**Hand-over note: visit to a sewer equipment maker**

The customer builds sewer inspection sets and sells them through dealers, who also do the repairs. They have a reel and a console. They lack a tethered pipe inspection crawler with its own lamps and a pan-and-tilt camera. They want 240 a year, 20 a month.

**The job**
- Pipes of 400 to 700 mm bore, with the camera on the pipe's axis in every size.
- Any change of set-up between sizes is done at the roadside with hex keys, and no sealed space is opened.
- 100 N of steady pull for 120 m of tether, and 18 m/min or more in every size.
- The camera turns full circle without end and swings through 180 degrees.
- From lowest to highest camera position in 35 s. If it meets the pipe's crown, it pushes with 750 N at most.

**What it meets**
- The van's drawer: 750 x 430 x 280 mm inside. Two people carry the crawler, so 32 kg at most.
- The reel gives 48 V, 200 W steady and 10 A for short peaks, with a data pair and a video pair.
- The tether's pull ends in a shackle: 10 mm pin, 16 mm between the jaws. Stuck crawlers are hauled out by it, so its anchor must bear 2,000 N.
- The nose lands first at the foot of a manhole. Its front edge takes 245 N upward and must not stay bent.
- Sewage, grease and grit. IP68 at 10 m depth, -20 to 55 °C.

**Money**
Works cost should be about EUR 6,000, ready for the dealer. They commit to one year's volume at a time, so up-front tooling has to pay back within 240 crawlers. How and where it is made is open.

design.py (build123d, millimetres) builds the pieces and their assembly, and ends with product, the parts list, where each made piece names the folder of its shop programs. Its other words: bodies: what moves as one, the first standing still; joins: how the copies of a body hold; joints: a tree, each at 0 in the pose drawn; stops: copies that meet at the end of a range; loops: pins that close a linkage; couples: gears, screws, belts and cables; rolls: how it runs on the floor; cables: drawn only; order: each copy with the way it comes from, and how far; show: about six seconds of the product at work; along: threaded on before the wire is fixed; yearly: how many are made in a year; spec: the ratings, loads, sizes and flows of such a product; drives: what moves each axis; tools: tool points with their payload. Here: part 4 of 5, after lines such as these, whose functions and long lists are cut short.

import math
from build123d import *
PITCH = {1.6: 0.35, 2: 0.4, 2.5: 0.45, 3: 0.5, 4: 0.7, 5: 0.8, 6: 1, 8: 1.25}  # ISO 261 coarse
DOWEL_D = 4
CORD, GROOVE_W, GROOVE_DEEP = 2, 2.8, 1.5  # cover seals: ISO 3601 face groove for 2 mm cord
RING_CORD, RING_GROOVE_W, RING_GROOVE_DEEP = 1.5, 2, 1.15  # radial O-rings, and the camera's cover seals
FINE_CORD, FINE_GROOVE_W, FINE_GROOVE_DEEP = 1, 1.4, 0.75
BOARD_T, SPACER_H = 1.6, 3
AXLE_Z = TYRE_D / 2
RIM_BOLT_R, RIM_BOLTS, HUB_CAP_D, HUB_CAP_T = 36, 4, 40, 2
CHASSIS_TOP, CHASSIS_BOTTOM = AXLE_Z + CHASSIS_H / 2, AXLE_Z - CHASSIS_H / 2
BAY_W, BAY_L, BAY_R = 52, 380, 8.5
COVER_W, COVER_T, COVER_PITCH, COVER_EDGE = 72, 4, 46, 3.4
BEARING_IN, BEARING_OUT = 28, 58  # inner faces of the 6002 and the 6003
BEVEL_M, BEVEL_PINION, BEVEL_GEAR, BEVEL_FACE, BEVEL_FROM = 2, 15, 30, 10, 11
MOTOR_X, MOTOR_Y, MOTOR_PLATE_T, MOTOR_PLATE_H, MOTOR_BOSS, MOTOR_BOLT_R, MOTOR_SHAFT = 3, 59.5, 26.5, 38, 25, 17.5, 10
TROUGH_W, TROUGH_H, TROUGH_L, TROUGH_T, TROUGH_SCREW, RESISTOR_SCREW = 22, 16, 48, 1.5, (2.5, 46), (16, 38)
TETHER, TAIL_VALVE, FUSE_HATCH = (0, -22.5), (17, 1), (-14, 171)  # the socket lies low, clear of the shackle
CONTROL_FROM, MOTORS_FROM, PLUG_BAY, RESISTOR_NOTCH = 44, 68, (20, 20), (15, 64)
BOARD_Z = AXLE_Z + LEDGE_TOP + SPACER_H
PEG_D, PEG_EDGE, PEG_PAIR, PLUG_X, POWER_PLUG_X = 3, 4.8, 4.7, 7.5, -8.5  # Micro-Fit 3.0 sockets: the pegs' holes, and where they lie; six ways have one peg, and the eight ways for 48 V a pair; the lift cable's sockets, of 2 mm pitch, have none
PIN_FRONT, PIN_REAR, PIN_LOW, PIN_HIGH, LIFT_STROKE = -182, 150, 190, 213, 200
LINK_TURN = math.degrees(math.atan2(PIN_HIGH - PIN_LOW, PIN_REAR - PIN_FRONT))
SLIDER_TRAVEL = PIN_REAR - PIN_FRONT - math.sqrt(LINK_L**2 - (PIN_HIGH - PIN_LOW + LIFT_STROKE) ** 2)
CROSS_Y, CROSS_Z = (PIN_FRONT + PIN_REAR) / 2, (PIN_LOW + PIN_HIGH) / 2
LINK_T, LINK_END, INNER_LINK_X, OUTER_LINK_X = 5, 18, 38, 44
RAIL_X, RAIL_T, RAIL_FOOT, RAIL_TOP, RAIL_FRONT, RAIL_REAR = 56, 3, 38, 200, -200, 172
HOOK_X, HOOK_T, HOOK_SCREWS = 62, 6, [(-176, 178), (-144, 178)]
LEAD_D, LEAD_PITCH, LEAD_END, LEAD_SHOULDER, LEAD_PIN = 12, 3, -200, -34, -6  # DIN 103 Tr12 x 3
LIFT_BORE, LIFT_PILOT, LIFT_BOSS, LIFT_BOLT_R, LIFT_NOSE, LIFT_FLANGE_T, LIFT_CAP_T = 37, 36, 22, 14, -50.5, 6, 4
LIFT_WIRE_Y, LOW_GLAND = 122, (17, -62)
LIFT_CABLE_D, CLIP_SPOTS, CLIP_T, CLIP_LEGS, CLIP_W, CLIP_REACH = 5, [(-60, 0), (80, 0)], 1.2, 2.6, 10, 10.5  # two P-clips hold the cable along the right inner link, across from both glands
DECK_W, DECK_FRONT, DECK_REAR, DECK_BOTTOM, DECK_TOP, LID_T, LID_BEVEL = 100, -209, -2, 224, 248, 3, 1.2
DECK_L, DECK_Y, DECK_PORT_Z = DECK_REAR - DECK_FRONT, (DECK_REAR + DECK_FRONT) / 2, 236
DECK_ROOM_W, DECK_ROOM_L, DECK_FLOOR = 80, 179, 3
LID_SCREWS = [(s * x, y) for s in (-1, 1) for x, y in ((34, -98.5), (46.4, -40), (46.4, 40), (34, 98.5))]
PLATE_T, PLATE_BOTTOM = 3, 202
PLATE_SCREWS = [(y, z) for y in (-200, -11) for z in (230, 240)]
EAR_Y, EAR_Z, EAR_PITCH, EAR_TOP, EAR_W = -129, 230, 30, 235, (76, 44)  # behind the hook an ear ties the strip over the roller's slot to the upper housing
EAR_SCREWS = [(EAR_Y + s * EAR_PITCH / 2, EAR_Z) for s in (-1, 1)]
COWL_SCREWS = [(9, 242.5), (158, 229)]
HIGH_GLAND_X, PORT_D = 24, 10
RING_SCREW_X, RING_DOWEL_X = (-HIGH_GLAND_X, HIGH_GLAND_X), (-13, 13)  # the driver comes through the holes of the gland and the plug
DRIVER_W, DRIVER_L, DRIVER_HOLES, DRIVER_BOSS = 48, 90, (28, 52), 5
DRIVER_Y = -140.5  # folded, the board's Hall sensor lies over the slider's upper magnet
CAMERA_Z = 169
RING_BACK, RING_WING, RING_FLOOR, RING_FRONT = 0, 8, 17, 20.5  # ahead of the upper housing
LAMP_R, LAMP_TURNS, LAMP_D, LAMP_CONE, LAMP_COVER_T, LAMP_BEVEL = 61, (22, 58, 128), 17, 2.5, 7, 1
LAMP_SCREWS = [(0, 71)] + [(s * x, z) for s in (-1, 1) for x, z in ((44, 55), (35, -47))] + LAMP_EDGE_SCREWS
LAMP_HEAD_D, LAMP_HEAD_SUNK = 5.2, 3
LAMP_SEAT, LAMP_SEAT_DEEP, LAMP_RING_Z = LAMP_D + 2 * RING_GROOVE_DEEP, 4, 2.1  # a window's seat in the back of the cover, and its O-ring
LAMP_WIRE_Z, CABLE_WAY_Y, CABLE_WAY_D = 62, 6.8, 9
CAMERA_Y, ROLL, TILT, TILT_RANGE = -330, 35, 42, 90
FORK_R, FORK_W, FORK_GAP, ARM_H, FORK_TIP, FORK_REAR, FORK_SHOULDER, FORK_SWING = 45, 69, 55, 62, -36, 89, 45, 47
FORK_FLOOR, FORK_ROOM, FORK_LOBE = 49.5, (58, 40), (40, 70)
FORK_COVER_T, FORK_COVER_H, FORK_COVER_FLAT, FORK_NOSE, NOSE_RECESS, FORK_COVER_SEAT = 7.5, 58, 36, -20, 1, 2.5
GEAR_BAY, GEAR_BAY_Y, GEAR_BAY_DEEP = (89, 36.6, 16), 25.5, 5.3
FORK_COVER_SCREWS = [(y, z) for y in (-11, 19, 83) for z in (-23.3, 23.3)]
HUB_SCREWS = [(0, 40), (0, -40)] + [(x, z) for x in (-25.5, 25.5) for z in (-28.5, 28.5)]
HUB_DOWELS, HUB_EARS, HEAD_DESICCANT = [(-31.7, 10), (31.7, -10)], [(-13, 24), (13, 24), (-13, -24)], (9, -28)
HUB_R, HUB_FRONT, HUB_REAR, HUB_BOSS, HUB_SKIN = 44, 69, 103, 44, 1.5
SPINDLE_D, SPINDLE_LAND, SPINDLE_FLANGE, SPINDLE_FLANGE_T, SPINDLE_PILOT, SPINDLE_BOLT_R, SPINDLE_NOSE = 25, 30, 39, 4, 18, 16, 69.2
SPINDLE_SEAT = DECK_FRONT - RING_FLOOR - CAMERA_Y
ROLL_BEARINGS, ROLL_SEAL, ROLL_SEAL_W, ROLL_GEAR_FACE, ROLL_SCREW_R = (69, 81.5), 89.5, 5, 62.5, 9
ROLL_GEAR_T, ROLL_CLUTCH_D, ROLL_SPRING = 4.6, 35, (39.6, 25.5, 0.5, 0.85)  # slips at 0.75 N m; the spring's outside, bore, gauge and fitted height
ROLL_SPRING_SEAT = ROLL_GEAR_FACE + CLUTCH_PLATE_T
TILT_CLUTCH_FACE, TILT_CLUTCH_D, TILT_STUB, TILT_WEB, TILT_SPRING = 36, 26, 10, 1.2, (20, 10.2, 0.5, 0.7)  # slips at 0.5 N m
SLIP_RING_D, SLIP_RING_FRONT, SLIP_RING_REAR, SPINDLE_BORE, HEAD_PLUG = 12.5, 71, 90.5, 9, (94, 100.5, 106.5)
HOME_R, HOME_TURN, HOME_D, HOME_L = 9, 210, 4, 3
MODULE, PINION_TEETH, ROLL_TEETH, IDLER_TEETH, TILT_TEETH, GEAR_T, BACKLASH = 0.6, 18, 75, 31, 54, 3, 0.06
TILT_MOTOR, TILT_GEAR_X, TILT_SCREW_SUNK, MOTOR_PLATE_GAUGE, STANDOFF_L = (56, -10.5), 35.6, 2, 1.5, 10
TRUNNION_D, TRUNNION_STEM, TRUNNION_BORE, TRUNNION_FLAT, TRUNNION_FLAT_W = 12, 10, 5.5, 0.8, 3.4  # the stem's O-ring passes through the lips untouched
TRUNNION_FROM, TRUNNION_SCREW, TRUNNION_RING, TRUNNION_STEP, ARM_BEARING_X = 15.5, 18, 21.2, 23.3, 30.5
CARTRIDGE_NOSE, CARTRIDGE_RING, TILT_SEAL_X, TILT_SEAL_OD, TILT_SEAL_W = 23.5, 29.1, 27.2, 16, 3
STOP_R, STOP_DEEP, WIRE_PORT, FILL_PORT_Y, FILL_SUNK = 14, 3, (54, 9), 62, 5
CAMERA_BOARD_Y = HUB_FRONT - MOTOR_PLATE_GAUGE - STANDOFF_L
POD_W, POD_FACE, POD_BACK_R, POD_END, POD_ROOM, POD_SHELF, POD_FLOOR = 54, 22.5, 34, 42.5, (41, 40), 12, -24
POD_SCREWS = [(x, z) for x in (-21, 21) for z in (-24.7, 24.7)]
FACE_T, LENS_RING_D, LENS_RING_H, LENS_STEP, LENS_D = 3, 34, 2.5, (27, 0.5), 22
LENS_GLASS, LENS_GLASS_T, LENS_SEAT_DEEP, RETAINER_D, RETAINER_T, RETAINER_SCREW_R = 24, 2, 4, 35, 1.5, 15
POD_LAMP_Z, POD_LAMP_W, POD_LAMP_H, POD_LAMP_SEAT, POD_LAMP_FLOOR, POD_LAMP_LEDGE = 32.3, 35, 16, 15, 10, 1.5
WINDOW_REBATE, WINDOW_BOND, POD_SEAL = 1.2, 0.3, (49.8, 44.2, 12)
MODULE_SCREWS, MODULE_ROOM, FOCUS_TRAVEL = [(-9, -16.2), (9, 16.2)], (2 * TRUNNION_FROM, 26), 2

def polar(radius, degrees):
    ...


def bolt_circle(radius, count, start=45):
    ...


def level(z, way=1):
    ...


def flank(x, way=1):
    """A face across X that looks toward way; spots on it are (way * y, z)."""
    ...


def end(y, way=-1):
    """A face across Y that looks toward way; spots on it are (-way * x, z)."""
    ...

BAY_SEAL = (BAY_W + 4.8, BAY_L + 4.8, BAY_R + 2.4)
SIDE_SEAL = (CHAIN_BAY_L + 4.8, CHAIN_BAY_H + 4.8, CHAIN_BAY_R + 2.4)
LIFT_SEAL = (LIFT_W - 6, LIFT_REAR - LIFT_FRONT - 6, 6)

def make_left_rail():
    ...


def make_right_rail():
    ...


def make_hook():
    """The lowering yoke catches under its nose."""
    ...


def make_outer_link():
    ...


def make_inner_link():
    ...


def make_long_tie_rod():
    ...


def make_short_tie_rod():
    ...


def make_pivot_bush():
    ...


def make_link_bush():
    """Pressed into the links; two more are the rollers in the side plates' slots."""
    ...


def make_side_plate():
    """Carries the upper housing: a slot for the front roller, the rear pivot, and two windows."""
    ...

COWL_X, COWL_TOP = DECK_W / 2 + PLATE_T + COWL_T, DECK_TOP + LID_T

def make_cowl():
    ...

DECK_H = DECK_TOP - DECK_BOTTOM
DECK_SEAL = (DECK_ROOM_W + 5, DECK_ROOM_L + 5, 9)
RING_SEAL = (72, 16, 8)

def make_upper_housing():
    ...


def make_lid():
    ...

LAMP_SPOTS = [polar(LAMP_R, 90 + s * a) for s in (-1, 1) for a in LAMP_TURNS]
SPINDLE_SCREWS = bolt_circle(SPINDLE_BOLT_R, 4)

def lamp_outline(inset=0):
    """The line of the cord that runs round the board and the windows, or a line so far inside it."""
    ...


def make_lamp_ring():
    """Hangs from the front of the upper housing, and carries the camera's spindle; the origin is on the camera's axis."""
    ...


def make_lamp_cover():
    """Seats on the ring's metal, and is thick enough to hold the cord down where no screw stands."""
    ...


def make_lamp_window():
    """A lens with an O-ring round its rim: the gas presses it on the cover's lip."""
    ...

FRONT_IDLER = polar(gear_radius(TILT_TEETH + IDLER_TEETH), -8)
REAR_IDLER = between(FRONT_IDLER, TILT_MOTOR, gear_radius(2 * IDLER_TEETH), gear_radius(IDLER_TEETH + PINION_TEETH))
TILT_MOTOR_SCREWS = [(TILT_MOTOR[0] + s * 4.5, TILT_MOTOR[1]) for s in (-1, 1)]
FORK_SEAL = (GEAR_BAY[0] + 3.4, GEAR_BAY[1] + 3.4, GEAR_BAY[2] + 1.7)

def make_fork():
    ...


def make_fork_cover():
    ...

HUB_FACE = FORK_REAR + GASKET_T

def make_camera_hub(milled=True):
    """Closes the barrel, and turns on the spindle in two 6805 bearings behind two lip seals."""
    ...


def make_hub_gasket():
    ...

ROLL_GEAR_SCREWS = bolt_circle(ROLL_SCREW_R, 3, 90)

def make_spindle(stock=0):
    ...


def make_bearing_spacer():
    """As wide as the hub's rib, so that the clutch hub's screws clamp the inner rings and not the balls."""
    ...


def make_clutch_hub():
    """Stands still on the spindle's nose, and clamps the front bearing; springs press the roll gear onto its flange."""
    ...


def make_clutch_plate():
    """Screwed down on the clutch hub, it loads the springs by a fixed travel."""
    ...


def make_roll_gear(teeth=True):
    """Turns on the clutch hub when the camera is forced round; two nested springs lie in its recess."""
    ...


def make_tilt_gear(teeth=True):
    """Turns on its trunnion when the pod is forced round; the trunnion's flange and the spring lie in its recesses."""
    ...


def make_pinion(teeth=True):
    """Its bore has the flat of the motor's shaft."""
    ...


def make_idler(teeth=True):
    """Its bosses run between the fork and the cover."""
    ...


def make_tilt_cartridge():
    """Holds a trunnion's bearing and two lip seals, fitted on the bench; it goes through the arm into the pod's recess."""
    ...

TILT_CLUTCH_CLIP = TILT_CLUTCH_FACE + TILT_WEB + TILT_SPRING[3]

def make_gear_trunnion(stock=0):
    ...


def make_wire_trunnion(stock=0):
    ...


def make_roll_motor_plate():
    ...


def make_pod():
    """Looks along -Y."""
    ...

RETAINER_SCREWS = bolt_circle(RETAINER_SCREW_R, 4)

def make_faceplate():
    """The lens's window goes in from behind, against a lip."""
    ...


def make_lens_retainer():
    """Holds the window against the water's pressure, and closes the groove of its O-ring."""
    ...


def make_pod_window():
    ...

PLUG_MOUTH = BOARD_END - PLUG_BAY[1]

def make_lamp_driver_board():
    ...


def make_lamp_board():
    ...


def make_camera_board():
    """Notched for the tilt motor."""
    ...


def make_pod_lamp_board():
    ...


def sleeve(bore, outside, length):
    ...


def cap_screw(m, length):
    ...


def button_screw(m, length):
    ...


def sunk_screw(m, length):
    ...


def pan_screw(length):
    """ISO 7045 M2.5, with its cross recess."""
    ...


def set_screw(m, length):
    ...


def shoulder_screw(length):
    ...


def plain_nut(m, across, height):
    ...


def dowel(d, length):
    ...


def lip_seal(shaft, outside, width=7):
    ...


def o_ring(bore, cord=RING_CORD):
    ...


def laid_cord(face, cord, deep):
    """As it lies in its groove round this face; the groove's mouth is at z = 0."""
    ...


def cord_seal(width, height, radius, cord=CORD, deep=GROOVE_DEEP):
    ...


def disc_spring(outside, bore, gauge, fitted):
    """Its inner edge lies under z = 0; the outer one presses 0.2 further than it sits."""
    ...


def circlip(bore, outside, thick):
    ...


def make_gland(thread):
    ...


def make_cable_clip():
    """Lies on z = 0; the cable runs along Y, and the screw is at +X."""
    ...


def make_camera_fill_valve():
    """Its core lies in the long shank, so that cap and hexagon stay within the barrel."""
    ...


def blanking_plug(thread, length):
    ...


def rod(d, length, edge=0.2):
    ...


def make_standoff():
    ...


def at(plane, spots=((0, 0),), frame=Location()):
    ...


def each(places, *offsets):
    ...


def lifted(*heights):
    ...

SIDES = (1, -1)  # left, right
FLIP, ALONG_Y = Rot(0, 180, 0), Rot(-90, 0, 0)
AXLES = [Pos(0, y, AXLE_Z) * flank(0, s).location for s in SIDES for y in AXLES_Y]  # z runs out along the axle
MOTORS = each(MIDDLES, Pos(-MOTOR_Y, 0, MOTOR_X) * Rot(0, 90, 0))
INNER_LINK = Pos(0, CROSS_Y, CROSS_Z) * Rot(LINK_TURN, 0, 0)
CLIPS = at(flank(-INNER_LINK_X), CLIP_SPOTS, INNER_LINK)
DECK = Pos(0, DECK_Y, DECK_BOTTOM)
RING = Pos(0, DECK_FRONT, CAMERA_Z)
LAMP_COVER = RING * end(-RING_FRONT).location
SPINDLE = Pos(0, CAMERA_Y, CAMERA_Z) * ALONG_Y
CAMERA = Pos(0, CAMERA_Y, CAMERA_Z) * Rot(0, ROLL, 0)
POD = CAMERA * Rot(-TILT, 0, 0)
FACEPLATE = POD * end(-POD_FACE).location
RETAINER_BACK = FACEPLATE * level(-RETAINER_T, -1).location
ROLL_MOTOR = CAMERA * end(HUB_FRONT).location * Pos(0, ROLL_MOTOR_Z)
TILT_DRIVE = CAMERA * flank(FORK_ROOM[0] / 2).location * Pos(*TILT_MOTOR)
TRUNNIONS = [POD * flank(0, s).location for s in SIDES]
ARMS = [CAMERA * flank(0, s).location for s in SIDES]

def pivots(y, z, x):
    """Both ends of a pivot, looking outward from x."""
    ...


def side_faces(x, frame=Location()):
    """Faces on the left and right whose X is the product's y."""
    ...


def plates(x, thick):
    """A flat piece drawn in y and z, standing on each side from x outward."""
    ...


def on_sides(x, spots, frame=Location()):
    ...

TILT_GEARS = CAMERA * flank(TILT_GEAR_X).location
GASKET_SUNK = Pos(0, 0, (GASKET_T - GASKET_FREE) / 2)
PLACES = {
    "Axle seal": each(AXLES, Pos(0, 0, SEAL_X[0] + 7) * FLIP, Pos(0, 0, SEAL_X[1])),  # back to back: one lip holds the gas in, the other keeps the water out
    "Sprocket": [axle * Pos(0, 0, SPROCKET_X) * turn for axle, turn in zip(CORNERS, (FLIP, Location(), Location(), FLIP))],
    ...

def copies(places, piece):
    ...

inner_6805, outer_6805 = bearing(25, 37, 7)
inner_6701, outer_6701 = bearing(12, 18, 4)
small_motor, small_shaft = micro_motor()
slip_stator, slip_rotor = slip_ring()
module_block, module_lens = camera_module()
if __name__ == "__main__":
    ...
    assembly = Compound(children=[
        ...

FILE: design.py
        Location() * make_left_rail(),  # Left rail-1
        Location() * make_right_rail(),  # Right rail-1
        *copies(PLACES["Rail screw"], button_screw(4, 8)),  # Rail screw
        *copies(plates(HOOK_X, HOOK_T), make_hook()),  # Hook
        *copies(on_sides(RAIL_X + RAIL_T, HOOK_SCREWS), sleeve(4.3, 9, HOOK_X - RAIL_X - RAIL_T)),  # Hook spacer
        *copies(on_sides(HOOK_X + HOOK_T, HOOK_SCREWS), button_screw(4, 16)),  # Hook screw
        *copies(each(on_sides(RAIL_X, HOOK_SCREWS), FLIP), plain_nut(4, 7, 3.2)),  # Hook nut
        *copies(each(plates(OUTER_LINK_X, LINK_T), Pos(CROSS_Y, CROSS_Z) * Rot(0, 0, -LINK_TURN)), make_outer_link()),  # Outer link
        *copies(each(plates(INNER_LINK_X, LINK_T), Pos(CROSS_Y, CROSS_Z) * Rot(0, 0, LINK_TURN)), make_inner_link()),  # Inner link
        *copies(at(flank(0), [(PIN_REAR, PIN_LOW), (PIN_FRONT, PIN_HIGH)]), make_long_tie_rod()),  # Long tie rod
        *copies(at(flank(0), [(PIN_REAR, PIN_HIGH)]), make_short_tie_rod()),  # Short tie rod
        *copies(PLACES["Pivot bush"], make_pivot_bush()),  # Pivot bush
        *copies(PLACES["Link bush"], make_link_bush()),  # Link bush
        *copies(PLACES["Long pivot screw"], shoulder_screw(12)),  # Long pivot screw
        *copies(PLACES["Short pivot screw"], shoulder_screw(6)),  # Short pivot screw
        *copies(each(pivots(CROSS_Y, CROSS_Z, INNER_LINK_X), FLIP), plain_nut(6, 10, 5.2)),  # Pivot nut with thread lock
        Pos(*LOW_GLAND, CHASSIS_TOP + COVER_T) * make_gland(5),  # Cable gland-1
        Pos(HIGH_GLAND_X, DECK_REAR, DECK_PORT_Z) * ALONG_Y * make_gland(15),  # Long cable gland-1
        Pos(-HIGH_GLAND_X, DECK_REAR, DECK_PORT_Z) * ALONG_Y * blanking_plug(12, 6),  # Blanking plug-1
        *copies(each(CLIPS, Pos(0, CLIP_REACH) * Rot(0, 0, -90)), make_cable_clip()),  # Cable clip
        *copies(each(CLIPS, *lifted(CLIP_LEGS)), sleeve(4.3, 9, 0.8)),  # Clip washer
        *copies(each(CLIPS, *lifted(CLIP_LEGS + 0.8)), button_screw(4, 8)),  # Clip screw
        DECK * make_upper_housing(),  # Upper housing-1
        DECK * Pos(0, 0, DECK_H) * make_lid(),  # Lid-1
        DECK * Pos(0, 0, DECK_H) * cord_seal(*DECK_SEAL),  # Lid O-ring-1
        *copies(at(level(DECK_H + LID_T), LID_SCREWS, DECK), sunk_screw(3, 8)),  # Lid screw
        *copies(plates(DECK_W / 2, PLATE_T), make_side_plate()),  # Side plate
        *copies(on_sides(DECK_W / 2 + PLATE_T, PLATE_SCREWS), cap_screw(4, 10)),  # Side plate screw with thread lock
        *copies(on_sides(DECK_W / 2 + PLATE_T, EAR_SCREWS), cap_screw(4, 8)),  # Ear screw with thread lock
        *copies(on_sides(DECK_W / 2 + PLATE_T - 10, [(EAR_Y, EAR_Z)]), dowel(DOWEL_D, 10)),  # Ear dowel
        Location() * make_cowl(),  # Cowl-1
        *copies(on_sides(COWL_X, COWL_SCREWS), button_screw(3, 4)),  # Cowl screw with thread lock
        DECK * Pos(0, DRIVER_Y - DECK_Y, DECK_FLOOR + DRIVER_BOSS) * make_lamp_driver_board(),  # Lamp driver board-1
        *copies(PLACES["Small board screw"], button_screw(2.5, 6)),  # Small board screw
        RING * make_lamp_ring(),  # Lamp ring-1
        Pos(0, DECK_FRONT, DECK_PORT_Z) * end(0, 1).location * cord_seal(*RING_SEAL),  # Lamp ring O-ring-1
        *copies(at(end(DECK_Y - DECK_ROOM_L / 2, 1), [(x, DECK_PORT_Z) for x in RING_SCREW_X]), cap_screw(6, 25)),  # Lamp ring screw
        *copies(at(end(DECK_FRONT + 6), [(x, DECK_PORT_Z) for x in RING_DOWEL_X]), dowel(DOWEL_D, 12)),  # Lamp ring dowel
        RING * end(-RING_FLOOR).location * make_lamp_board(),  # Lamp board-1
        LAMP_COVER * laid_cord(lamp_outline(), RING_CORD, RING_GROOVE_DEEP),  # Channel O-ring-1
        LAMP_COVER * make_lamp_cover(),  # Lamp cover-1
        *copies(at(Plane.XY, LAMP_SPOTS, LAMP_COVER), make_lamp_window()),  # Lamp window
        *copies(at(level(LAMP_RING_Z), LAMP_SPOTS, LAMP_COVER), o_ring(LAMP_D)),  # Window O-ring
        *copies(at(level(LAMP_COVER_T - LAMP_HEAD_SUNK), LAMP_SCREWS, LAMP_COVER), cap_screw(2.5, 8)),  # Lamp cover screw
        SPINDLE * make_spindle(),  # Spindle-1
        SPINDLE * Pos(0, 0, SPINDLE_SEAT + 2.3) * o_ring(15.5),  # Spindle O-ring-1
        *copies(at(end(-4.5, 1), SPINDLE_SCREWS, RING), cap_screw(3, 16)),  # Spindle screw
        SPINDLE * Pos(0, 0, ROLL_BEARINGS[0] + 7) * make_bearing_spacer(),  # Bearing spacer-1
        SPINDLE * make_clutch_hub(),  # Clutch hub-1
        SPINDLE * make_roll_gear(),  # Roll gear-1
        *copies(each(each([SPINDLE], *lifted(ROLL_SPRING_SEAT + ROLL_SPRING[2], ROLL_SPRING_SEAT)), FLIP), disc_spring(*ROLL_SPRING)),  # Roll clutch spring
        SPINDLE * make_clutch_plate(),  # Clutch plate-1
        SPINDLE * Pos(*polar(HOME_R, -HOME_TURN), ROLL_GEAR_FACE) * rod(HOME_D, HOME_L, 0.15),  # Home magnet-1
        *copies(each(at(level(ROLL_GEAR_FACE), ROLL_GEAR_SCREWS, SPINDLE), FLIP), sunk_screw(2.5, 12)),  # Roll gear screw
        SPINDLE * slip_stator,  # Slip ring stator-1
        SPINDLE * slip_rotor,  # Slip ring rotor-1
        SPINDLE * Pos(0, 0, HEAD_PLUG[0]) * rod(SPINDLE_BORE - 0.1, HEAD_PLUG[1] - HEAD_PLUG[0]),  # Head plug-1
        SPINDLE * Pos(0, 0, HEAD_PLUG[1]) * rod(SPINDLE_BORE - 1, HEAD_PLUG[2] - HEAD_PLUG[1]),  # Head socket-1
        *copies(each([SPINDLE], *lifted(*ROLL_BEARINGS)), inner_6805),  # Roll bearing inner ring
        *copies(each([SPINDLE], *lifted(*ROLL_BEARINGS)), outer_6805),  # Roll bearing outer ring
        *copies(PLACES["Roll seal"], lip_seal(SPINDLE_LAND, 40, ROLL_SEAL_W)),  # Roll seal
        CAMERA * make_camera_hub(),  # Camera hub-1
        CAMERA * end(HUB_FACE).location * Pos(*HEAD_DESICCANT) * rod(11, 15, 0.5),  # Head desiccant-1
        CAMERA * end(HUB_FACE).location * GASKET_SUNK * make_hub_gasket(),  # Hub gasket-1
        *copies(at(end(HUB_REAR - 3, 1), HUB_SCREWS, CAMERA), cap_screw(2.5, 16)),  # Hub screw
        *copies(at(end(FORK_REAR + 3.5), HUB_DOWELS, CAMERA), dowel(2, 8)),  # Hub dowel
        CAMERA * end(HUB_FRONT).location * make_roll_motor_plate(),  # Roll motor plate-1
        *copies([ROLL_MOTOR, TILT_DRIVE], small_motor),  # Camera motor
        PLACES["Pinion"][0] * Pos(0, 0, HUB_FRONT - ROLL_GEAR_FACE) * Rot(180, 0, 0) * small_shaft,  # Camera motor shaft-1
        PLACES["Pinion"][1] * Pos(0, 0, FORK_ROOM[0] / 2 - TILT_GEAR_X) * small_shaft,  # Camera motor shaft-2
        *copies(at(level(MOTOR_PLATE_GAUGE), [(-4.5, 0), (4.5, 0)], ROLL_MOTOR), cap_screw(1.6, 3)),  # Roll motor screw
        *copies(at(flank(FORK_W / 2 - TILT_SCREW_SUNK), TILT_MOTOR_SCREWS, CAMERA), cap_screw(1.6, 5)),  # Tilt motor screw
        *copies(PLACES["Pinion"], make_pinion()),  # Pinion
        *copies(PLACES["Idler"], make_idler()),  # Idler
        *copies(at(flank(FORK_W / 2 - 3.5), [FRONT_IDLER, REAR_IDLER], CAMERA), dowel(3, 8)),  # Idler pin
        *copies(at(end(HUB_FRONT - MOTOR_PLATE_GAUGE), HUB_EARS, CAMERA), make_standoff()),  # Standoff
        CAMERA * end(CAMERA_BOARD_Y).location * make_camera_board(),  # Camera board-1
        *copies(at(end(CAMERA_BOARD_Y - BOARD_T), HUB_EARS, CAMERA), cap_screw(2, 5)),  # Camera board screw
        CAMERA * make_fork(),  # Fork-1
        CAMERA * Pos(0, FILL_PORT_Y, FILL_SUNK - FORK_R) * FLIP * make_camera_fill_valve(),  # Camera fill valve-1
        *copies(on_sides(FORK_W / 2, [(GEAR_BAY_Y, 0)], CAMERA), cord_seal(*FORK_SEAL, RING_CORD, RING_GROOVE_DEEP)),  # Fork O-ring
        *copies(side_faces(FORK_W / 2, CAMERA), make_fork_cover()),  # Fork cover
        *copies(on_sides(FORK_W / 2 + FORK_COVER_SEAT, FORK_COVER_SCREWS, CAMERA), cap_screw(2.5, 8)),  # Fork cover screw
        *copies(ARMS, make_tilt_cartridge()),  # Tilt cartridge
        *copies(each(ARMS, *lifted(CARTRIDGE_RING)), o_ring(18.5, FINE_CORD)),  # Cartridge O-ring
        *copies(PLACES["Tilt seal"], lip_seal(TRUNNION_D, TILT_SEAL_OD, TILT_SEAL_W)),  # Tilt seal
        *copies(each(ARMS, *lifted(ARM_BEARING_X)), outer_6701),  # Tilt bearing outer ring
        *copies(each(ARMS, *lifted(ARM_BEARING_X)), inner_6701),  # Tilt bearing inner ring
        CAMERA * Pos(0, STOP_R) * flank(-FORK_W / 2).location * dowel(3, 10),  # Stop pin-1
        TRUNNIONS[0] * make_gear_trunnion(),  # Gear trunnion-1
        TRUNNIONS[0] * make_tilt_gear(),  # Tilt gear-1
        TRUNNIONS[0] * Pos(0, 0, TILT_CLUTCH_CLIP) * disc_spring(*TILT_SPRING),  # Tilt clutch spring-1
        TRUNNIONS[0] * Pos(0, 0, TILT_CLUTCH_CLIP) * circlip(9.6, 13.2, 1),  # Tilt circlip-1
        TRUNNIONS[1] * make_wire_trunnion(),  # Wire trunnion-1
        *copies(each(TRUNNIONS, *lifted(TRUNNION_RING)), o_ring(8.5, FINE_CORD)),  # Trunnion O-ring
        *copies(at(end(-TRUNNION_STEM / 2 + TRUNNION_FLAT - 6), [(s * TRUNNION_SCREW, 0) for s in SIDES], POD), set_screw(3, 6)),  # Trunnion set screw
        POD * make_pod(),  # Pod-1
        POD * end(-POD_SHELF).location * module_block,  # Camera module-1
        POD * end(-POD_SHELF).location * module_lens,  # Focus lens-1
        *copies(each(PLACES["Pod lamp"], *lifted(POD_LAMP_FLOOR)), make_pod_lamp_board()),  # Pod lamp board
        *copies(each(PLACES["Pod lamp"], *lifted(POD_LAMP_SEAT)), make_pod_window()),  # Pod window
        FACEPLATE * cord_seal(*POD_SEAL, RING_CORD, RING_GROOVE_DEEP),  # Face O-ring-1
        FACEPLATE * make_faceplate(),  # Faceplate-1
        FACEPLATE * Pos(0, 0, LENS_SEAT_DEEP - LENS_GLASS_T) * rod(LENS_GLASS, LENS_GLASS_T, 0.1),  # Lens window-1
        FACEPLATE * Pos(0, 0, LENS_SEAT_DEEP - LENS_GLASS_T / 2) * o_ring(LENS_GLASS),  # Lens O-ring-1
        FACEPLATE * make_lens_retainer(),  # Lens retainer-1
        *copies(at(Plane.XY, RETAINER_SCREWS, RETAINER_BACK), cap_screw(2, 4)),  # Retainer screw
        *copies(at(level(FACE_T), POD_SCREWS, FACEPLATE), pan_screw(8)),  # Faceplate screw
    ])


# ================================================================ the product
def named(piece, *numbers):
    return [f"{piece}-{n}" for n in numbers]


def run(piece, first, last=None):
    """Copies first to last, or the first so many."""
    return named(piece, *range(first if last else 1, (last or first) + 1))


def nth(piece, k, each_has):
    """The copies that belong to the k-th of several like units."""
    return run(piece, (k - 1) * each_has + 1, k * each_has)


def one(k, *pieces):
    return [f"{piece}-{k}" for piece in pieces]


def made(name, material, finish, **more):
    return name, {"folder": name.lower().replace(" ", "_"), "material": material, "finish": finish, **more}


def bought(name, what, finish="stainless steel", **more):
    return name, {"bought": what, "finish": finish, **more}


def rings(name, what, **more):
    return [bought(f"{name} {ring} ring", what, "steel", **more) for ring in ("inner", "outer")]


def thread(male, d, start, finish, pitch=None):
    return {"male": male, "d": d, "pitch": pitch or PITCH[d], "from": list(start), "to": list(finish)}


def tapped_face(m, spots, depth, z=0):
    return [thread(False, m, (*spot, z), (*spot, z - depth)) for spot in spots]


def stud(d, length, pitch=None):
    return [thread(True, d, (0, 0, 0), (0, 0, -length), pitch)]


ALU, STAINLESS, FREE_STAINLESS, BRASS = "aluminium 6061-T6", "stainless steel 304", "stainless steel 303", "brass C360"
BRIGHT, BLACK, DARK, RUBBER = "aluminium", "black paint", "blackened steel", "black rubber"
DRIVE_MOTOR = "planetary gear motor 42 mm, 48 V, 73 W, 130:1, 82 rpm, 5.5 N m, with encoder"
LIFT_GEAR_MOTOR = "planetary gear motor 36 mm, 24 V, 25 W, 100:1, 60 rpm, 3 N m, with Hall encoder"
CAMERA_MOTOR = "micro metal gear motor N20, 12 V, high power, 380:1, 64 rpm, 0.12 N m, encoder"
LEAD_SCREW = "lead screw Tr12 x 3 on a plain ground shank, stainless, end machined, with bronze flange nut"
CAMERA_MODULE = "camera module, 1/3 inch CMOS, 700 lines, 12 V 2 W, with focus motor and encoder"
SLIP_RING, TYRE = "capsule slip ring 12.5 mm, 8 ways, 2 A", "pneumatic turf tyre 3.00-4 with inner tube, 250 x 76"
HEAD_CONNECTOR = "miniature in-line plug and socket, 8 ways, 2 A, keyed, potted"
NITRILE, CLIP_STEEL = {"material": "rubber NBR"}, {"material": "spring steel", "flexible": True}

PIECES = dict([
    *(made(name, ALU, BRIGHT) for name in ("Chassis", "Top cover", "Bottom cover", "Side cover", "Seal carrier", "Motor plate", "Guard clamp", "Wheel adapter", "Slider", "Lift housing", "Screw carrier", "Lift cap",
                                          "Upper housing", "Lid", "Lamp ring", "Lamp cover", "Camera hub", "Fork", "Fork cover", "Pod", "Middle wheel hub")),
    *(made(name, ALU, BLACK) for name in ("Inner wheel hub", "Inner rim", "Hub cap", "Faceplate", "Lens retainer")),
    made("Cable trough", "aluminium 5052-H32", BRIGHT),
    made("Outer rim", ALU, BRIGHT, inside=BLACK),
    *(made(name, FREE_STAINLESS, "stainless steel") for name in ("Wheel axle", "Drive axle", "Wheel cap", "Long tie rod", "Short tie rod", "Coupling", "Clutch hub", "Bearing spacer", "Tilt cartridge", "Pinion")),
    *(made(name, "stainless steel 420", "stainless steel") for name in ("Seal sleeve", "Screw sleeve", "Spindle", "Gear trunnion", "Wire trunnion")),
    *(made(name, STAINLESS, "stainless steel") for name in ("Tow bracket", "Cowl", "Roll motor plate", "Clutch plate")),
    made("Guard", "stainless spring steel 301", "stainless steel"),  # hard-drawn rod: it springs back when the nose lands on it
    *(made(name, STAINLESS, DARK) for name in ("Left rail", "Right rail", "Hook", "Outer link", "Inner link", "Side plate")),
    *(made(name, "steel C45", DARK) for name in ("Sprocket", "Double sprocket")),
    *(made(name, BRASS, "brass") for name in ("Roll gear", "Tilt gear", "Idler")),
    *(made(name, "phosphor bronze", "bronze") for name in ("Pivot bush", "Link bush", "Roller")),
    made("Chain shoe", "acetal (POM)", "black plastic"),
    *(made(name, "rubber NBR", RUBBER) for name in ("Inner wheel tyre", "Middle wheel tyre", "Hub gasket")),
    *(made(name, "acrylic", "clear") for name in ("Lamp window", "Pod window")),
    *(made(name, "FR4", "green plastic") for name in ("Control board", "Motor board", "Lamp driver board", "Camera board")),
    *(made(name, "FR4", "white plastic") for name in ("Lamp board", "Pod lamp board")),
    *(bought(name, what) for name, what in {
        "Cover screw": "ISO7380 M3x10", "Side cover screw": "ISO7380 M3x14", "Carrier screw": "ISO7380 M4x10", "Shaft set screw": "ISO4026 M4x5", "Motor screw": "ISO4762 M4x25",
        "Motor plate screw": "ISO10642 M4x16", "Board screw": "ISO7380 M3x10", "Tow screw": "ISO4762 M6x20", "Clamp screw": "ISO4762 M5x25", "Rim bolt": "ISO4762 M6x20", "Wheel screw": "ISO10642 M6x20",
        "Adapter screw": "ISO4762 M5x20", "Rim screw": "ISO10642 M5x10", "Shoe screw": "ISO7380 M4x16", "Shoe washer": "ISO7089 M4", "Trough screw": "ISO7380 M3x6", "Retainer screw": "ISO4762 M2x4",
        "Cover dowel": "ISO2338 3x10", "Motor plate dowel": "ISO2338 4x20", "Lamp ring dowel": "ISO2338 4x12", "Ear dowel": "ISO2338 4x10", "Ear screw with thread lock": "ISO4762 M4x8", "Clamp set screw": "ISO4026 M5x6",
        "Lift housing screw": "ISO7380 M4x10", "Lift drive screw": "ISO4762 M3x12", "Lead nut screw": "ISO7380 M4x10", "Rail screw": "ISO7380 M4x8", "Hook screw": "ISO7380 M4x16",
        "Lid screw": "ISO10642 M3x8", "Side plate screw with thread lock": "ISO4762 M4x10", "Cowl screw with thread lock": "ISO7380 M3x4", "Small board screw": "ISO7380 M2.5x6", "Lamp ring screw": "ISO4762 M6x25",
        "Lamp cover screw": "ISO4762 M2.5x8", "Spindle screw": "ISO4762 M3x16", "Roll gear screw": "ISO10642 M2.5x12", "Hub screw": "ISO4762 M2.5x16", "Roll motor screw": "ISO4762 M1.6x3",
        "Tilt motor screw": "ISO4762 M1.6x5", "Camera board screw": "ISO4762 M2x5", "Fork cover screw": "ISO4762 M2.5x8", "Trunnion set screw": "ISO4026 M3x6",
        "Faceplate screw": "ISO7045 M2.5x8", "Bearing nut": "ISO7040 M8", "Pivot nut with thread lock": "ISO4032 M6", "Side dowel": "ISO2338 3x12", "Cross pin": "ISO2338 3x14",
        "Hub dowel": "ISO2338 2x8", "Idler pin": "ISO2338 3x8", "Stop pin": "ISO2338 3x10", "Key": "parallel key DIN 6885 A 5 x 5 x 16", "Bevel key": "parallel key DIN 6885 A 5 x 5 x 16",
        "Motor key": "parallel key DIN 6885 A 3 x 3 x 14", "Hook nut": "ISO4032 M4", "Clip screw": "ISO7380 M4x8", "Clip washer": "ISO7089 M4", "Home magnet": "MAGNET 4x3",
        "Hook spacer": "stainless spacer sleeve 4.3 x 9 x 3"}.items()),
    *(bought(name, f"ORING {size}", RUBBER) for name, size in {"Carrier O-ring": "39.5x1.5", "Screw carrier O-ring": "33.5x1.5", "Lift cap O-ring": "34.5x1.5", "Spindle O-ring": "15.5x1.5", "Trunnion O-ring": "8.5x1",
                                                                    "Sleeve O-ring": "17x1.5", "Screw sleeve O-ring": "8.5x1", "Lens O-ring": "24x1.5", "Window O-ring": "17x1.5", "Cartridge O-ring": "18.5x1"}.items()),
    *(bought(name, f"O-ring NBR 70, {cord} mm cord, {round(2 * (w + h) - (8 - 2 * math.pi) * r)} mm round", RUBBER, **NITRILE) for cord, seals in
      ((CORD, {"Cover O-ring": BAY_SEAL, "Side O-ring": SIDE_SEAL, "Lift housing O-ring": LIFT_SEAL, "Lid O-ring": DECK_SEAL, "Lamp ring O-ring": RING_SEAL}),
       (RING_CORD, {"Fork O-ring": FORK_SEAL, "Face O-ring": POD_SEAL})) for name, (w, h, r) in seals.items()),
    bought("Channel O-ring", f"O-ring NBR 70, {RING_CORD} mm cord, {round(lamp_outline().outer_wire().length)} mm round", RUBBER, **NITRILE),
    bought("Tilt seal", "rotary shaft seal 12 x 16 x 3, spring loaded, FKM", RUBBER, material="rubber FKM"),
    *(bought(name, f"rotary shaft seal {size}, pressure type TCV, FKM", RUBBER, material="rubber FKM") for name, size in {"Axle seal": "22 x 32 x 7", "Screw seal": "15 x 26 x 7", "Roll seal": "30 x 40 x 5"}.items()),
    *rings("Wall bearing", "BEARING 6002"), *rings("Carrier bearing", "BEARING 6003"), *rings("Roll bearing", "BEARING 6805"),
    *rings("Tilt bearing", "thin section ball bearing 6701, 12 x 18 x 4", material="steel"), *rings("Screw bearing", "angular contact ball bearing 7000 A, 10 x 26 x 8, for back-to-back pairs", material="steel"),
    bought("Pinion bearing", "drawn cup needle bearing HK1812, 18 x 24 x 12", "steel", material="bearing steel 100Cr6", grams=13),
    bought("Thrust washer", "sintered bronze thrust washer 18 x 26 x 1", "bronze", material="sintered bronze"),
    bought("Chain", "roller chain 05B-1, simplex, 54 pitches", "grey steel", material="steel", grams=78),
    bought("Bevel gear", "bevel gear, module 2, 30 teeth, case hardened, bore 15 with keyway", "steel", material="case-hardening steel 16MnCr5"),
    bought("Bevel pinion", "bevel pinion, module 2, 15 teeth, case hardened to 60 HRC, hub ground to 18 h6, bore 10 with keyway", "steel", material="case-hardening steel 16MnCr5"),
    *(bought(name, what, DARK, **CLIP_STEEL) for name, what in {
        "Axle circlip": "shaft circlip DIN 471 15 x 1, groove 14.3 x 1.1", "Tilt circlip": "shaft circlip DIN 471 10 x 1, groove 9.6 x 1.1",
        "Bearing circlip": "bore circlip DIN 472 26 x 1.2, groove 27.2 x 1.3", "Tilt clutch spring": "disc spring DIN 2093 C, 20 x 10.2 x 0.5, 254 N",
        "Roll clutch spring": "disc spring for ball bearings, 39.6 x 25.5 x 0.5, 110 N"}.items()),
    bought("Drive motor", DRIVE_MOTOR, "grey steel", material="steel", grams=850, threads=tapped_face(4, bolt_circle(MOTOR_BOLT_R, 4), 8)),
    bought("Drive motor shaft", DRIVE_MOTOR, "steel", material="steel", grams=22),
    bought("Lift motor", LIFT_GEAR_MOTOR, "grey steel", material="steel", grams=409, threads=tapped_face(3, bolt_circle(LIFT_BOLT_R, 4), 8)),
    bought("Lift motor shaft", LIFT_GEAR_MOTOR, "steel", material="steel", grams=11),
    bought("Camera motor", CAMERA_MOTOR, "zinc steel", material="steel", grams=11, threads=tapped_face(1.6, [(-4.5, 0), (4.5, 0)], 2.2)),
    bought("Camera motor shaft", CAMERA_MOTOR, "steel", material="steel", grams=1),
    bought("Lead screw", LEAD_SCREW, material=STAINLESS, threads=[thread(True, 8, (0, 0, LEAD_SHOULDER + 15.8), (0, 0, LEAD_PIN - 3))]),
    bought("Lead nut", LEAD_SCREW, "bronze", material="phosphor bronze"),
    bought("Thread wiper", "polyurethane wiper ring for Tr12 x 3, 16 x 3", RUBBER, material="TPU"),
    bought("Slider magnet", "samarium cobalt magnet 10 x 10, nickel plated", "chrome", material="steel", grams=6.6),
    bought("Slider pin", "hardened dowel pin 8 m6 x 40, stainless C1, ISO 8734", material="stainless steel 420"),
    bought("Long pivot screw", "stainless shoulder screw 8 x 12, M6, ISO 7379, with locking patch", material=STAINLESS, threads=stud(6, 11)),
    bought("Short pivot screw", "stainless shoulder screw 8 x 6, M6, ISO 7379, with locking patch", material=STAINLESS, threads=stud(6, 11)),
    bought("Cable gland", "stainless cable gland M12 x 1.5, IP68, for 4 to 6 mm", material=STAINLESS, grams=13, threads=stud(12, 5, 1.5)),
    bought("Blanking plug", "stainless blanking plug M12 x 1.5 with O-ring, IP68", material=STAINLESS, threads=stud(12, 6, 1.5)),
    bought("Fuse hatch plug", "stainless blanking plug M16 x 1.5 with O-ring, IP68", material=STAINLESS, threads=stud(16, 5, 1.5)),
    bought("Long cable gland", "stainless cable gland M12 x 1.5 with a thread of 15, IP68, for 4 to 6 mm", material=STAINLESS, grams=17, threads=stud(12, 15, 1.5)),
    bought("Cable clip", "nylon P-clip 5 mm, 10 wide, M4, black", "black plastic", material="PA6", grams=0.6, flexible=True),
    bought("Grommet", "flanged rubber cable bush 5 x 8 x 9.5", RUBBER, **NITRILE),
    bought("Fill valve", "stainless gas fill valve M10 x 1 with seal and cap", material=STAINLESS, grams=10, threads=stud(10, 7, 1)),
    bought("Camera fill valve", "miniature stainless gas fill valve M6 x 12 with seal and cap", material=STAINLESS, grams=3, threads=stud(6, 12)),
    bought("Tether socket", "underwater power inlet socket M20 x 1.5, 8 pins, for 48 V DC, 10 A, with O-ring", material=STAINLESS, grams=80, threads=stud(20, 10, 1.5)),
    bought("Standoff", "hexagon standoff M2 x 10, male and female", "brass", material="brass", threads=stud(2, 5) + tapped_face(2, [(0, 0)], 5, STANDOFF_L)),
    bought("Board spacer", "nylon spacer 3.2 x 6 x 3", "white plastic", material="PA6"),
    bought("Desiccant", "silica gel, 5 g, in a self-adhesive paper sachet", "white paint", material="card", grams=6),
    bought("Head desiccant", "moulded desiccant, molecular sieve in nylon, 11 x 15", "white plastic", material="PA6", grams=1.8),
    bought("Brake resistor", "power resistor 33 ohm, 35 W, TO-220, with lead and plug", "black plastic", material="PPS-GF40", grams=3),
    bought("Head plug", HEAD_CONNECTOR, "black plastic", material="PPS-GF40", grams=1), bought("Head socket", HEAD_CONNECTOR, "black plastic", material="PPS-GF40", grams=1),
    bought("Slip ring stator", SLIP_RING, "black plastic", material="PC", grams=6), bought("Slip ring rotor", SLIP_RING, "black plastic", material="PC", grams=2),
    bought("Camera module", CAMERA_MODULE, "black plastic", material="PC", grams=35), bought("Focus lens", CAMERA_MODULE, "#2a2470 plastic", material="glass", grams=8),
    bought("Lens window", "toughened glass window 24 x 2, coated", "clear", material="glass"),
    bought("Tyre", TYRE, RUBBER, material="rubber NR", grams=850), bought("Inner tube", TYRE, RUBBER, material="rubber", grams=150),
])

# ---------------------------------------------------------------- what moves as one
WHEELS = [f"{side} {place}" for side in ("left", "right") for place in ("front wheel", "drive", "rear wheel")]  # the motor turns the middle axle
CORNER_OF, MIDDLE_OF = {1: 1, 3: 2, 4: 3, 6: 4}, {2: 1, 5: 2}
LARGE_WHEEL = ("Wheel adapter", "Inner rim", "Outer rim", "Tyre", "Inner tube", "Hub cap")


def axle_body(k):
    shared = one(k, "Wall bearing inner ring", "Carrier bearing inner ring", "Seal sleeve", "Sleeve O-ring", "Wheel cap", "Wheel screw") + named("Key", k, 6 + k)
    if k in MIDDLE_OF:
        return shared + one(MIDDLE_OF[k], "Drive axle", "Double sprocket", "Bevel gear", "Bevel key", "Axle circlip", "Middle wheel hub", "Middle wheel tyre")
    c = CORNER_OF[k]
    return shared + one(c, "Wheel axle", "Sprocket", "Inner wheel hub", "Inner wheel tyre", *LARGE_WHEEL) + [copy for piece in ("Rim bolt", "Rim screw", "Adapter screw") for copy in nth(piece, c, RIM_BOLTS)]


BODIES = {
    "chassis": ["Chassis-1"],
    **{name: axle_body(k) for k, name in enumerate(WHEELS, 1)},
    **{f"{side} motor": one(k, "Drive motor shaft", "Motor key", "Bevel pinion", "Thrust washer") for k, side in enumerate(("left", "right"), 1)},
    "lead screw": one(1, "Lead screw", "Lift motor shaft", "Coupling", "Cross pin", "Bearing nut", "Shaft set screw", "Screw sleeve", "Screw sleeve O-ring") + run("Screw bearing inner ring", 2),
    "slider": one(1, "Slider", "Lead nut") + run("Slider magnet", 2) + run("Thread wiper", 2) + run("Lead nut screw", 2) + run("Slider pin", 2) + run("Roller", 2),  # the rollers turn on their pins
    "inner links": run("Inner link", 2) + ["Short tie rod-1"] + run("Long pivot screw", 3, 4) + run("Short pivot screw", 3, 4) + run("Pivot nut with thread lock", 2) + run("Link bush", 3, 4)
    + run("Cable clip", 2) + run("Clip washer", 2) + run("Clip screw", 2),
    "outer links": run("Outer link", 2) + run("Long tie rod", 2) + run("Long pivot screw", 2) + run("Short pivot screw", 2) + named("Link bush", 1, 2, 5, 6),  # bushes 5 and 6 roll in the side plates' slots
    "deck": one(1, "Upper housing", "Lid", "Lid O-ring", "Cowl", "Lamp driver board", "Lamp ring", "Lamp ring O-ring", "Lamp board", "Channel O-ring", "Lamp cover", "Spindle", "Spindle O-ring", "Bearing spacer", "Roll gear", "Home magnet", "Slip ring stator")
    + one(1, "Long cable gland", "Blanking plug", "Clutch hub", "Clutch plate", "Head plug", "Head socket") + run("Roll clutch spring", 2) + run("Lamp ring dowel", 2) + run("Ear dowel", 2) + run("Ear screw with thread lock", 4)
    + one(2, "Fill valve", "Desiccant") + run("Lid screw", 8) + run("Side plate", 2) + run("Side plate screw with thread lock", 8) + run("Cowl screw with thread lock", 4) + run("Small board screw", 8) + run("Lamp ring screw", 2)
    + run("Lamp window", 6) + run("Window O-ring", 6) + run("Lamp cover screw", 9) + run("Spindle screw", 4) + run("Roll gear screw", 3) + run("Roll bearing inner ring", 2) + run("Pivot bush", 3, 4),
    "camera": one(1, "Fork", "Camera hub", "Hub gasket", "Head desiccant", "Roll motor plate", "Camera board", "Slip ring rotor", "Camera fill valve", "Stop pin") + run("Hub screw", 6) + run("Fork cover screw", 12) + run("Standoff", 3) + run("Camera board screw", 3)
    + [c for piece in ("Roll bearing outer ring", "Hub dowel", "Camera motor", "Roll motor screw", "Tilt motor screw", "Idler pin", "Roll seal", "Fork O-ring", "Fork cover", "Tilt bearing outer ring") for c in run(piece, 2)]
    + run("Tilt cartridge", 2) + run("Cartridge O-ring", 2) + run("Tilt seal", 4),
    "roll pinion": one(1, "Pinion", "Camera motor shaft"), "tilt pinion": one(2, "Pinion", "Camera motor shaft"), "front idler": ["Idler-1"], "rear idler": ["Idler-2"],
    "pod": one(1, "Pod", "Gear trunnion", "Tilt gear", "Tilt clutch spring", "Tilt circlip", "Wire trunnion", "Camera module", "Face O-ring", "Faceplate", "Lens window", "Lens O-ring", "Lens retainer")
    + run("Trunnion O-ring", 2) + run("Faceplate screw", 4) + run("Retainer screw", 4) + run("Small board screw", 9, 10)
    + [c for piece in ("Tilt bearing inner ring", "Trunnion set screw", "Pod lamp board", "Pod window") for c in run(piece, 2)],
    "lens": ["Focus lens-1"],
}


def pressed(*pairs, how="press"):
    return [[a, b, how] for a, b in pairs]


def axle_of(k):
    return f"Drive axle-{MIDDLE_OF[k]}" if k in MIDDLE_OF else f"Wheel axle-{CORNER_OF[k]}"


# Set screws, hook nuts, clip, shoe, rim, adapter and wheel screws are fitted with medium thread lock. The pod's windows and the slip ring's rotor are bedded in elastic sealant,
# the tilt cartridges in retaining compound. Both clutches are greased.
JOINS = [
    *(j for k in range(1, 7) for j in pressed((f"Carrier bearing outer ring-{k}", f"Seal carrier-{k}"), (f"Wall bearing inner ring-{k}", axle_of(k)), *((seal, f"Seal carrier-{k}") for seal in nth("Axle seal", k, 2)))),
    *(j for k in (1, 2) for j in pressed((f"Slider pin-{k}", "Slider-1"), (f"Link bush-{k}", f"Outer link-{k}"), (f"Link bush-{k + 2}", f"Inner link-{k}"), (f"Pivot bush-{k + 2}", f"Side plate-{k}"),
                                       (f"Roll bearing outer ring-{k}", "Camera hub-1"), (f"Idler pin-{k}", "Fork-1"), (f"Tilt bearing outer ring-{k}", f"Tilt cartridge-{k}"), (f"Screw seal-{k}", "Screw carrier-1"),
                                       (f"Roll seal-{k}", "Camera hub-1"), (f"Thread wiper-{k}", "Lead nut-1"), (f"Lamp ring dowel-{k}", "Lamp ring-1"), (f"Cover dowel-{k + 2}", "Lift housing-1"),
                                       (f"Ear dowel-{k}", "Upper housing-1"), *((seal, f"Tilt cartridge-{k}") for seal in nth("Tilt seal", k, 2)), *((bearing, f"Motor plate-{k}") for bearing in nth("Pinion bearing", k, 2)))),
    *pressed(*((pin, "Chassis-1") for pin in run("Side dowel", 4) + run("Cover dowel", 2) + run("Motor plate dowel", 8)), ("Pivot bush-1", "Left rail-1"), ("Pivot bush-2", "Right rail-1"), ("Cross pin-1", "Lead screw-1"),
             ("Grommet-1", "Top cover-1"), ("Stop pin-1", "Fork-1"), *(one(k, "Hub cap", "Outer rim") for k in range(1, 5))),
    *pressed(*((c, "Fork-1") for c in run("Tilt cartridge", 2)), *((w, "Pod-1") for w in run("Pod window", 2) + run("Pod lamp board", 2)), ("Slip ring stator-1", "Spindle-1"), ("Head plug-1", "Spindle-1"),
             ("Slip ring rotor-1", "Camera board-1"), ("Home magnet-1", "Clutch hub-1"), *((m, "Slider-1") for m in run("Slider magnet", 2)), *(one(k, "Pinion", "Camera motor shaft") for k in (1, 2)),
             ("Desiccant-1", "Bottom cover-1"), ("Desiccant-2", "Upper housing-1"), ("Head desiccant-1", "Camera hub-1"), how="glue"),
    *pressed(*((f"Inner wheel tyre-{k}", f"Inner wheel hub-{k}") for k in range(1, 5)), *((f"Middle wheel tyre-{k}", f"Middle wheel hub-{k}") for k in (1, 2)), how="overmould"),
]


def point(frame, *xyz):
    return [round(v, 4) for v in (frame * Pos(*xyz)).position]


def way(frame, *xyz):
    return [round(v, 6) for v in (frame * Pos(*xyz)).position - frame.position]


def hinge(name, on, moves, where, axis, **more):
    return {"name": name, "type": "hinge", "on": on, "moves": moves, "at": list(where), "axis": list(axis), **more}


X, Y, Z = [1, 0, 0], [0, 1, 0], [0, 0, 1]
ACROSS, AHEAD, BEHIND = way(CAMERA, -1, 0, 0), way(POD, 0, -1, 0), way(POD, 0, 1, 0)
JOINTS = [
    *(hinge(name, "chassis", name, point(axle, 0, 0, BEARING_OUT), X) for name, axle in zip(WHEELS, AXLES)),
    *(hinge(f"{side} motor", "chassis", f"{side} motor", point(motor, 0, 0, 0), Y) for side, motor in zip(("left", "right"), MOTORS)),
    {"name": "lift", "type": "slide", "on": "chassis", "moves": "slider", "at": [0, PIN_FRONT, PIN_LOW], "axis": Y, "range": [0, round(SLIDER_TRAVEL, 2)]},  # the slider's 85 raise the deck by 200
    hinge("lead screw", "chassis", "lead screw", (0, LEAD_SHOULDER, PIN_LOW), Y),
    hinge("inner links", "slider", "inner links", (0, PIN_FRONT, PIN_LOW), X),
    hinge("outer links", "chassis", "outer links", (0, PIN_REAR, PIN_LOW), X),
    hinge("deck", "inner links", "deck", (0, PIN_REAR, PIN_HIGH), X),
    hinge("camera roll", "deck", "camera", point(CAMERA, 0, ROLL_BEARINGS[1], 0), Y),
    hinge("roll pinion", "camera", "roll pinion", point(ROLL_MOTOR, 0, 0, 0), Y),
    hinge("camera tilt", "camera", "pod", point(CAMERA, 0, 0, 0), ACROSS, range=[-TILT_RANGE - TILT, TILT_RANGE - TILT]),
    *(hinge(name, "camera", name, point(TILT_GEARS, *spot, 0), ACROSS) for name, spot in (("front idler", FRONT_IDLER), ("rear idler", REAR_IDLER), ("tilt pinion", TILT_MOTOR))),
    {"name": "focus", "type": "slide", "on": "pod", "moves": "lens", "at": point(POD, 0, -POD_SHELF, 0), "axis": AHEAD, "range": [0, FOCUS_TRAVEL]},
]


def couple(follows, drive, follower, driver, **how):
    return {"follows": follows, "drive": drive, "between": [follower, driver], **how}


COUPLES = [
    *(couple(WHEELS[k - 1], WHEELS[3 * m - 2], f"Sprocket-{CORNER_OF[k]}", f"Double sprocket-{m}", belt=f"Chain-{chain}") for k, m, chain in ((1, 1, 1), (3, 1, 2), (4, 2, 4), (6, 2, 3))),
    *(couple(f"{side} motor", f"{side} drive", f"Bevel pinion-{k}", f"Bevel gear-{k}", ratio=BEVEL_GEAR / BEVEL_PINION) for k, side in enumerate(("left", "right"), 1)),
    couple("lead screw", "lift", "Lead screw-1", "Lead nut-1", ratio=-360 / LEAD_PITCH, unit=True),
    couple("roll pinion", "camera roll", "Pinion-1", "Roll gear-1", ratio=ROLL_TEETH / PINION_TEETH),
    couple("front idler", "camera tilt", "Idler-1", "Tilt gear-1", ratio=-TILT_TEETH / IDLER_TEETH),
    couple("rear idler", "front idler", "Idler-2", "Idler-1", ratio=-1),
    couple("tilt pinion", "rear idler", "Pinion-2", "Idler-2", ratio=-IDLER_TEETH / PINION_TEETH),
]


def drive(joint, fixed, moving, rated, peak, speed):
    return {"joint": joint, "by": [fixed, moving], "rated": rated, "peak": peak, "speed": speed, "brake": False}


DRIVES = [
    *(drive(f"{side} drive", f"Drive motor-{k}", f"Drive motor shaft-{k}", 10, 20, 246) for k, side in enumerate(("left", "right"), 1)),  # 41 rpm: 32 m/min
    drive("lift", "Lift motor-1", "Lift motor shaft-1", 1400, 2300, 3),  # 3 N m on a gritty and on a greased screw, which the bridge gives only near the fold; 200 mm in 28 s; the screw locks itself
    drive("camera roll", "Camera motor-1", "Camera motor shaft-1", 0.45, 0.75, 40),  # the peaks are where the clutches slip
    drive("camera tilt", "Camera motor-2", "Camera motor shaft-2", 0.3, 0.5, 40),
    drive("focus", "Camera module-1", "Focus lens-1", 1, 2, 1),
]


def cable(d, finish, *legs):
    """Each leg: a body, the frame that its points are given in, and the points with their directions."""
    return {"d": d, "finish": finish, "through": [[body, point(frame, *p), way(frame, *v)] for body, frame, *points in legs for p, v in points]}


FLOOR, RISE, FALL, FORE, AFT, LEFT, RIGHT = Location(), (0, 0, 1), (0, 0, -1), (0, -1, 0), (0, 1, 0), (1, 0, 0), (-1, 0, 0)
BOARD_TOP, DRIVER_TOP = BOARD_Z + BOARD_T, DECK_BOTTOM + DECK_FLOOR + DRIVER_BOSS + BOARD_T
WAY_Y, CLIPPED_X = DECK_FRONT - CABLE_WAY_Y, CLIP_T + LIFT_CABLE_D / 2 - INNER_LINK_X
PLUG_OUT, PLUG_Z, CAMERA_PLUG_Y = 8, BOARD_TOP + 3.7, CAMERA_BOARD_Y - BOARD_T - 1.5  # a Micro-Fit plug stands 8 out of its socket
LOOP_Z, DRIVER_PLUG_Y = CHASSIS_TOP - 3.5, DRIVER_Y - DRIVER_L / 2 + 5
DRIVER_PLUGS = {"Camera": 3, "Ring lamps": -11}  # the upright sockets at the lamp driver board's front end
LIFT_PLUG, BRAKE_PLUG = (0, LIFT_WIRE_Y - 17), (20, RESISTOR_NOTCH[1])  # the mouths of these sockets on the control board
CAMERA_PLUGS = {"Slip ring": (-11.5, 8), "Pod": (-20.5, -6.5), "Roll motor": (0, 27.5), "Tilt motor": (18.5, 1)}  # and of the camera board's side-entry sockets


def camera_plug(name, heading, into=1):
    """The back of a plug on the camera board, for a lead that runs into it (1) or out of it (-1)."""
    x, z = CAMERA_PLUGS[name]
    return (x - 2 * into * heading[0], CAMERA_PLUG_Y, z - 2 * into * heading[2]), heading


def in_bay(x, *turns):
    """Points in the bay under the right fork cover, each as y, z and a heading."""
    return [((-x, y, z), heading) for y, z, heading in turns]


def board_plug(x, mouth, heading, into=1):
    """A lead runs straight through its plug: into the socket whose mouth lies at this y (1), or out of it (-1)."""
    return [((x, mouth - into * out * heading[1], PLUG_Z), heading) for out in (PLUG_OUT, 1)][::into]


# Supply: 48 V from the reel through the tether socket, 4 A in work and 9 A at the peak of all motors; the stop button on the reel cuts it, and loss of CAN halts the bridges.
# 48 V: socket > yellow cable > control board (10 A fuse, clamp diode) > red cable, 7.5 A > motor board: a MOSFET bridge each for the left and the right motor, held to 3.7 A.
# The yellow and the red cable have eight-way plugs with one pin-out, two pins a pole; they fit none of the six-way sockets of the drive motors.
# The lift cable has two-row, eight-way plugs of 2 mm pitch at both ends, two pins a pole for its 12 V; no other lead uses them, so 48 V can't be plugged into the deck.
# Lift motor: a bridge on the control board, 24 V by PWM. It is held to 1.5 A over the slider's first 13 mm and to 0.5 A (600 N) from there on, so that the deck pushes with 650 N at most.
# Three linear Hall sensors, whose levels are taught in on the bench: the lamp driver board's sees the deck itself 3 mm over the fold, and the motor board's see the slider at 13 mm and 1 mm before the top.
# The motor's encoder counts between them. Without a reading from the motor board the limit is 0.5 A.
# Braking: above 54 V a chopper on the control board switches in the brake resistor; the converters on this rail stand 75 V, its capacitors and MOSFETs 100 V.
# 12 V, 1.8 A: converter on the control board > blue lift cable > lamp driver board > head plug > slip ring > camera board. The motor board makes its own 12 V for the gate drivers.
# 5 V, 0.1 A: a regulator on each of these four boards feeds its CAN controller, its sensors (one for the pressure in each of the three rooms, one for slope) and its motors' encoders.
# Ring lamps: two strings of three LEDs, 0.5 A at 12 V, dimmed by the lamp driver board.
# Camera board: a double bridge for the roll and the tilt motor, held to 0.33 A, a Hall switch for upright, a dimmer for the pod's lamps, and 12 V for the module with its focus motor.
# Each motor's cable carries its two leads and four wires for the encoder. CAN and video run in the lift cable and through the slip ring. The pod lamps' wires branch from the module's lead.
# Service loops: the lift motor's lead lies in a ring over the control board, and lets the top cover stand 100 mm off. The tilt motor's and the pod's leads let the hub stand 80 mm off,
# and are then drawn through the port into the right fork cover's bay. The camera's lead has a loop in the upper housing.
CABLES = [
    cable(3.5, "yellow rubber", ("chassis", FLOOR, ((0, BAY_L / 2, AXLE_Z + TETHER[1]), (0.5, -1, 0)), ((12, 181.5, 104), (1, -0.3, 0.4)), ((18, 180, 120), RISE), ((9, 186, 142), (-0.6, 0, 1)), *board_plug(0, PLUG_MOUTH, FORE))),
    cable(3.5, "red rubber", ("chassis", FLOOR, *board_plug(POWER_PLUG_X, CONTROL_FROM, FORE, -1), ((-7, TROUGH_L / 2, PLUG_Z), FORE), ((-6.5, 0, 152), FORE), ((-7, -TROUGH_L / 2, PLUG_Z), FORE),
                              *board_plug(POWER_PLUG_X, -MOTORS_FROM, FORE))),
    cable(3, RUBBER, ("chassis", FLOOR, *board_plug(0, -PLUG_MOUTH, FORE, -1), ((1, -187.5, 142), FALL), ((MOTOR_X, -181.5, AXLE_Z + 7), (0, 1, -0.6)))),
    cable(3, RUBBER, ("chassis", FLOOR, *board_plug(PLUG_X, -MOTORS_FROM, AFT, -1), ((0, -26, 154), AFT), ((-2, 30, 147.3), AFT), ((-2.2, 60, 147.6), AFT), ((-13, 95, 145.3), AFT), ((-13, 165, 145.3), AFT),
                      ((-13, 187.5, 140), (0.1, 0.3, -1)), ((-9, 181.5, AXLE_Z + 4), (0.3, -1, -0.6)))),
    cable(2.5, RUBBER, ("chassis", FLOOR, ((LIFT_PLUG[0], LIFT_PLUG[1] + 2, BOARD_TOP + 3), AFT), ((10, 119, LOOP_Z), LEFT), ((20, 109, LOOP_Z), FORE), ((20, 86, LOOP_Z), FORE), ((0, 66, LOOP_Z), RIGHT),
                        ((-20, 86, LOOP_Z), AFT), ((-20, 110, LOOP_Z - 1.5), (0, 1, -0.15)), ((-8, LIFT_WIRE_Y, CHASSIS_TOP - 8), LEFT), ((0, LIFT_WIRE_Y, CHASSIS_TOP), RISE), ((0, LIFT_WIRE_Y, PIN_LOW - 13.7), RISE))),
    cable(1.6, RUBBER, ("chassis", FLOOR, ((RESISTOR_SCREW[0], RESISTOR_SCREW[1] + 12.2, AXLE_Z + MOTOR_PLATE_H / 2 + 2.5), (0.3, 1, 0.6)), ((BRAKE_PLUG[0], BRAKE_PLUG[1] - 1, BOARD_TOP + 2.4), (0, 1, 0.3)))),
    cable(LIFT_CABLE_D, "#1478e6 rubber",  # a loop across the scissor at each end of the inner link takes up the whole stroke
          ("chassis", FLOOR, *board_plug(PLUG_X, CONTROL_FROM, FORE, -1), ((6.5, 0, 150.5), (0, -1, -0.15)), ((6.8, -23, 148.3), (0.1, -1, 0)), ((14, -45, 147), (0.3, -1, 0)), ((*LOW_GLAND, CHASSIS_TOP), RISE), ((*LOW_GLAND, 190), RISE)),
          ("inner links", INNER_LINK, ((14, -62, 19), (-0.3, -0.8, 0.55)), ((-3, -84, 24.5), (-0.85, -0.5, -0.15)), ((-23, -85.5, 17.5), (-0.8, 0.4, -0.4)),
           *(((CLIPPED_X, y + s * CLIP_W / 2, CLIP_REACH), AFT) for y, _ in CLIP_SPOTS for s in (-1, 1))),
          ("deck", FLOOR, ((-22, 108, 226), (0.75, 1, 0.2)), ((20, 130, 230), LEFT), ((45.5, 108, 224), (0.15, -1, -0.45)), ((46.5, 80, 213.5), FORE), ((46.5, 60, 216), (0, -1, 0.4)), ((38, 40, 229), (-0.7, -1, 0.65)),
           ((HIGH_GLAND_X, 20, DECK_PORT_Z), FORE), ((HIGH_GLAND_X, -18, DECK_PORT_Z), FORE), *(((PLUG_X, DRIVER_Y + DRIVER_L / 2 + out, DRIVER_TOP + 3.7), FORE) for out in (PLUG_OUT, 1)))),
    cable(2, RUBBER, ("deck", FLOOR, ((DRIVER_PLUGS["Ring lamps"], DRIVER_PLUG_Y, DRIVER_TOP + 5), FORE), ((-2, -198, DECK_PORT_Z - 1.5), FORE), ((-0.5, DECK_FRONT - 4, DECK_PORT_Z - 3), FORE), ((0, DECK_FRONT - RING_FLOOR, CAMERA_Z + LAMP_WIRE_Z), FORE))),
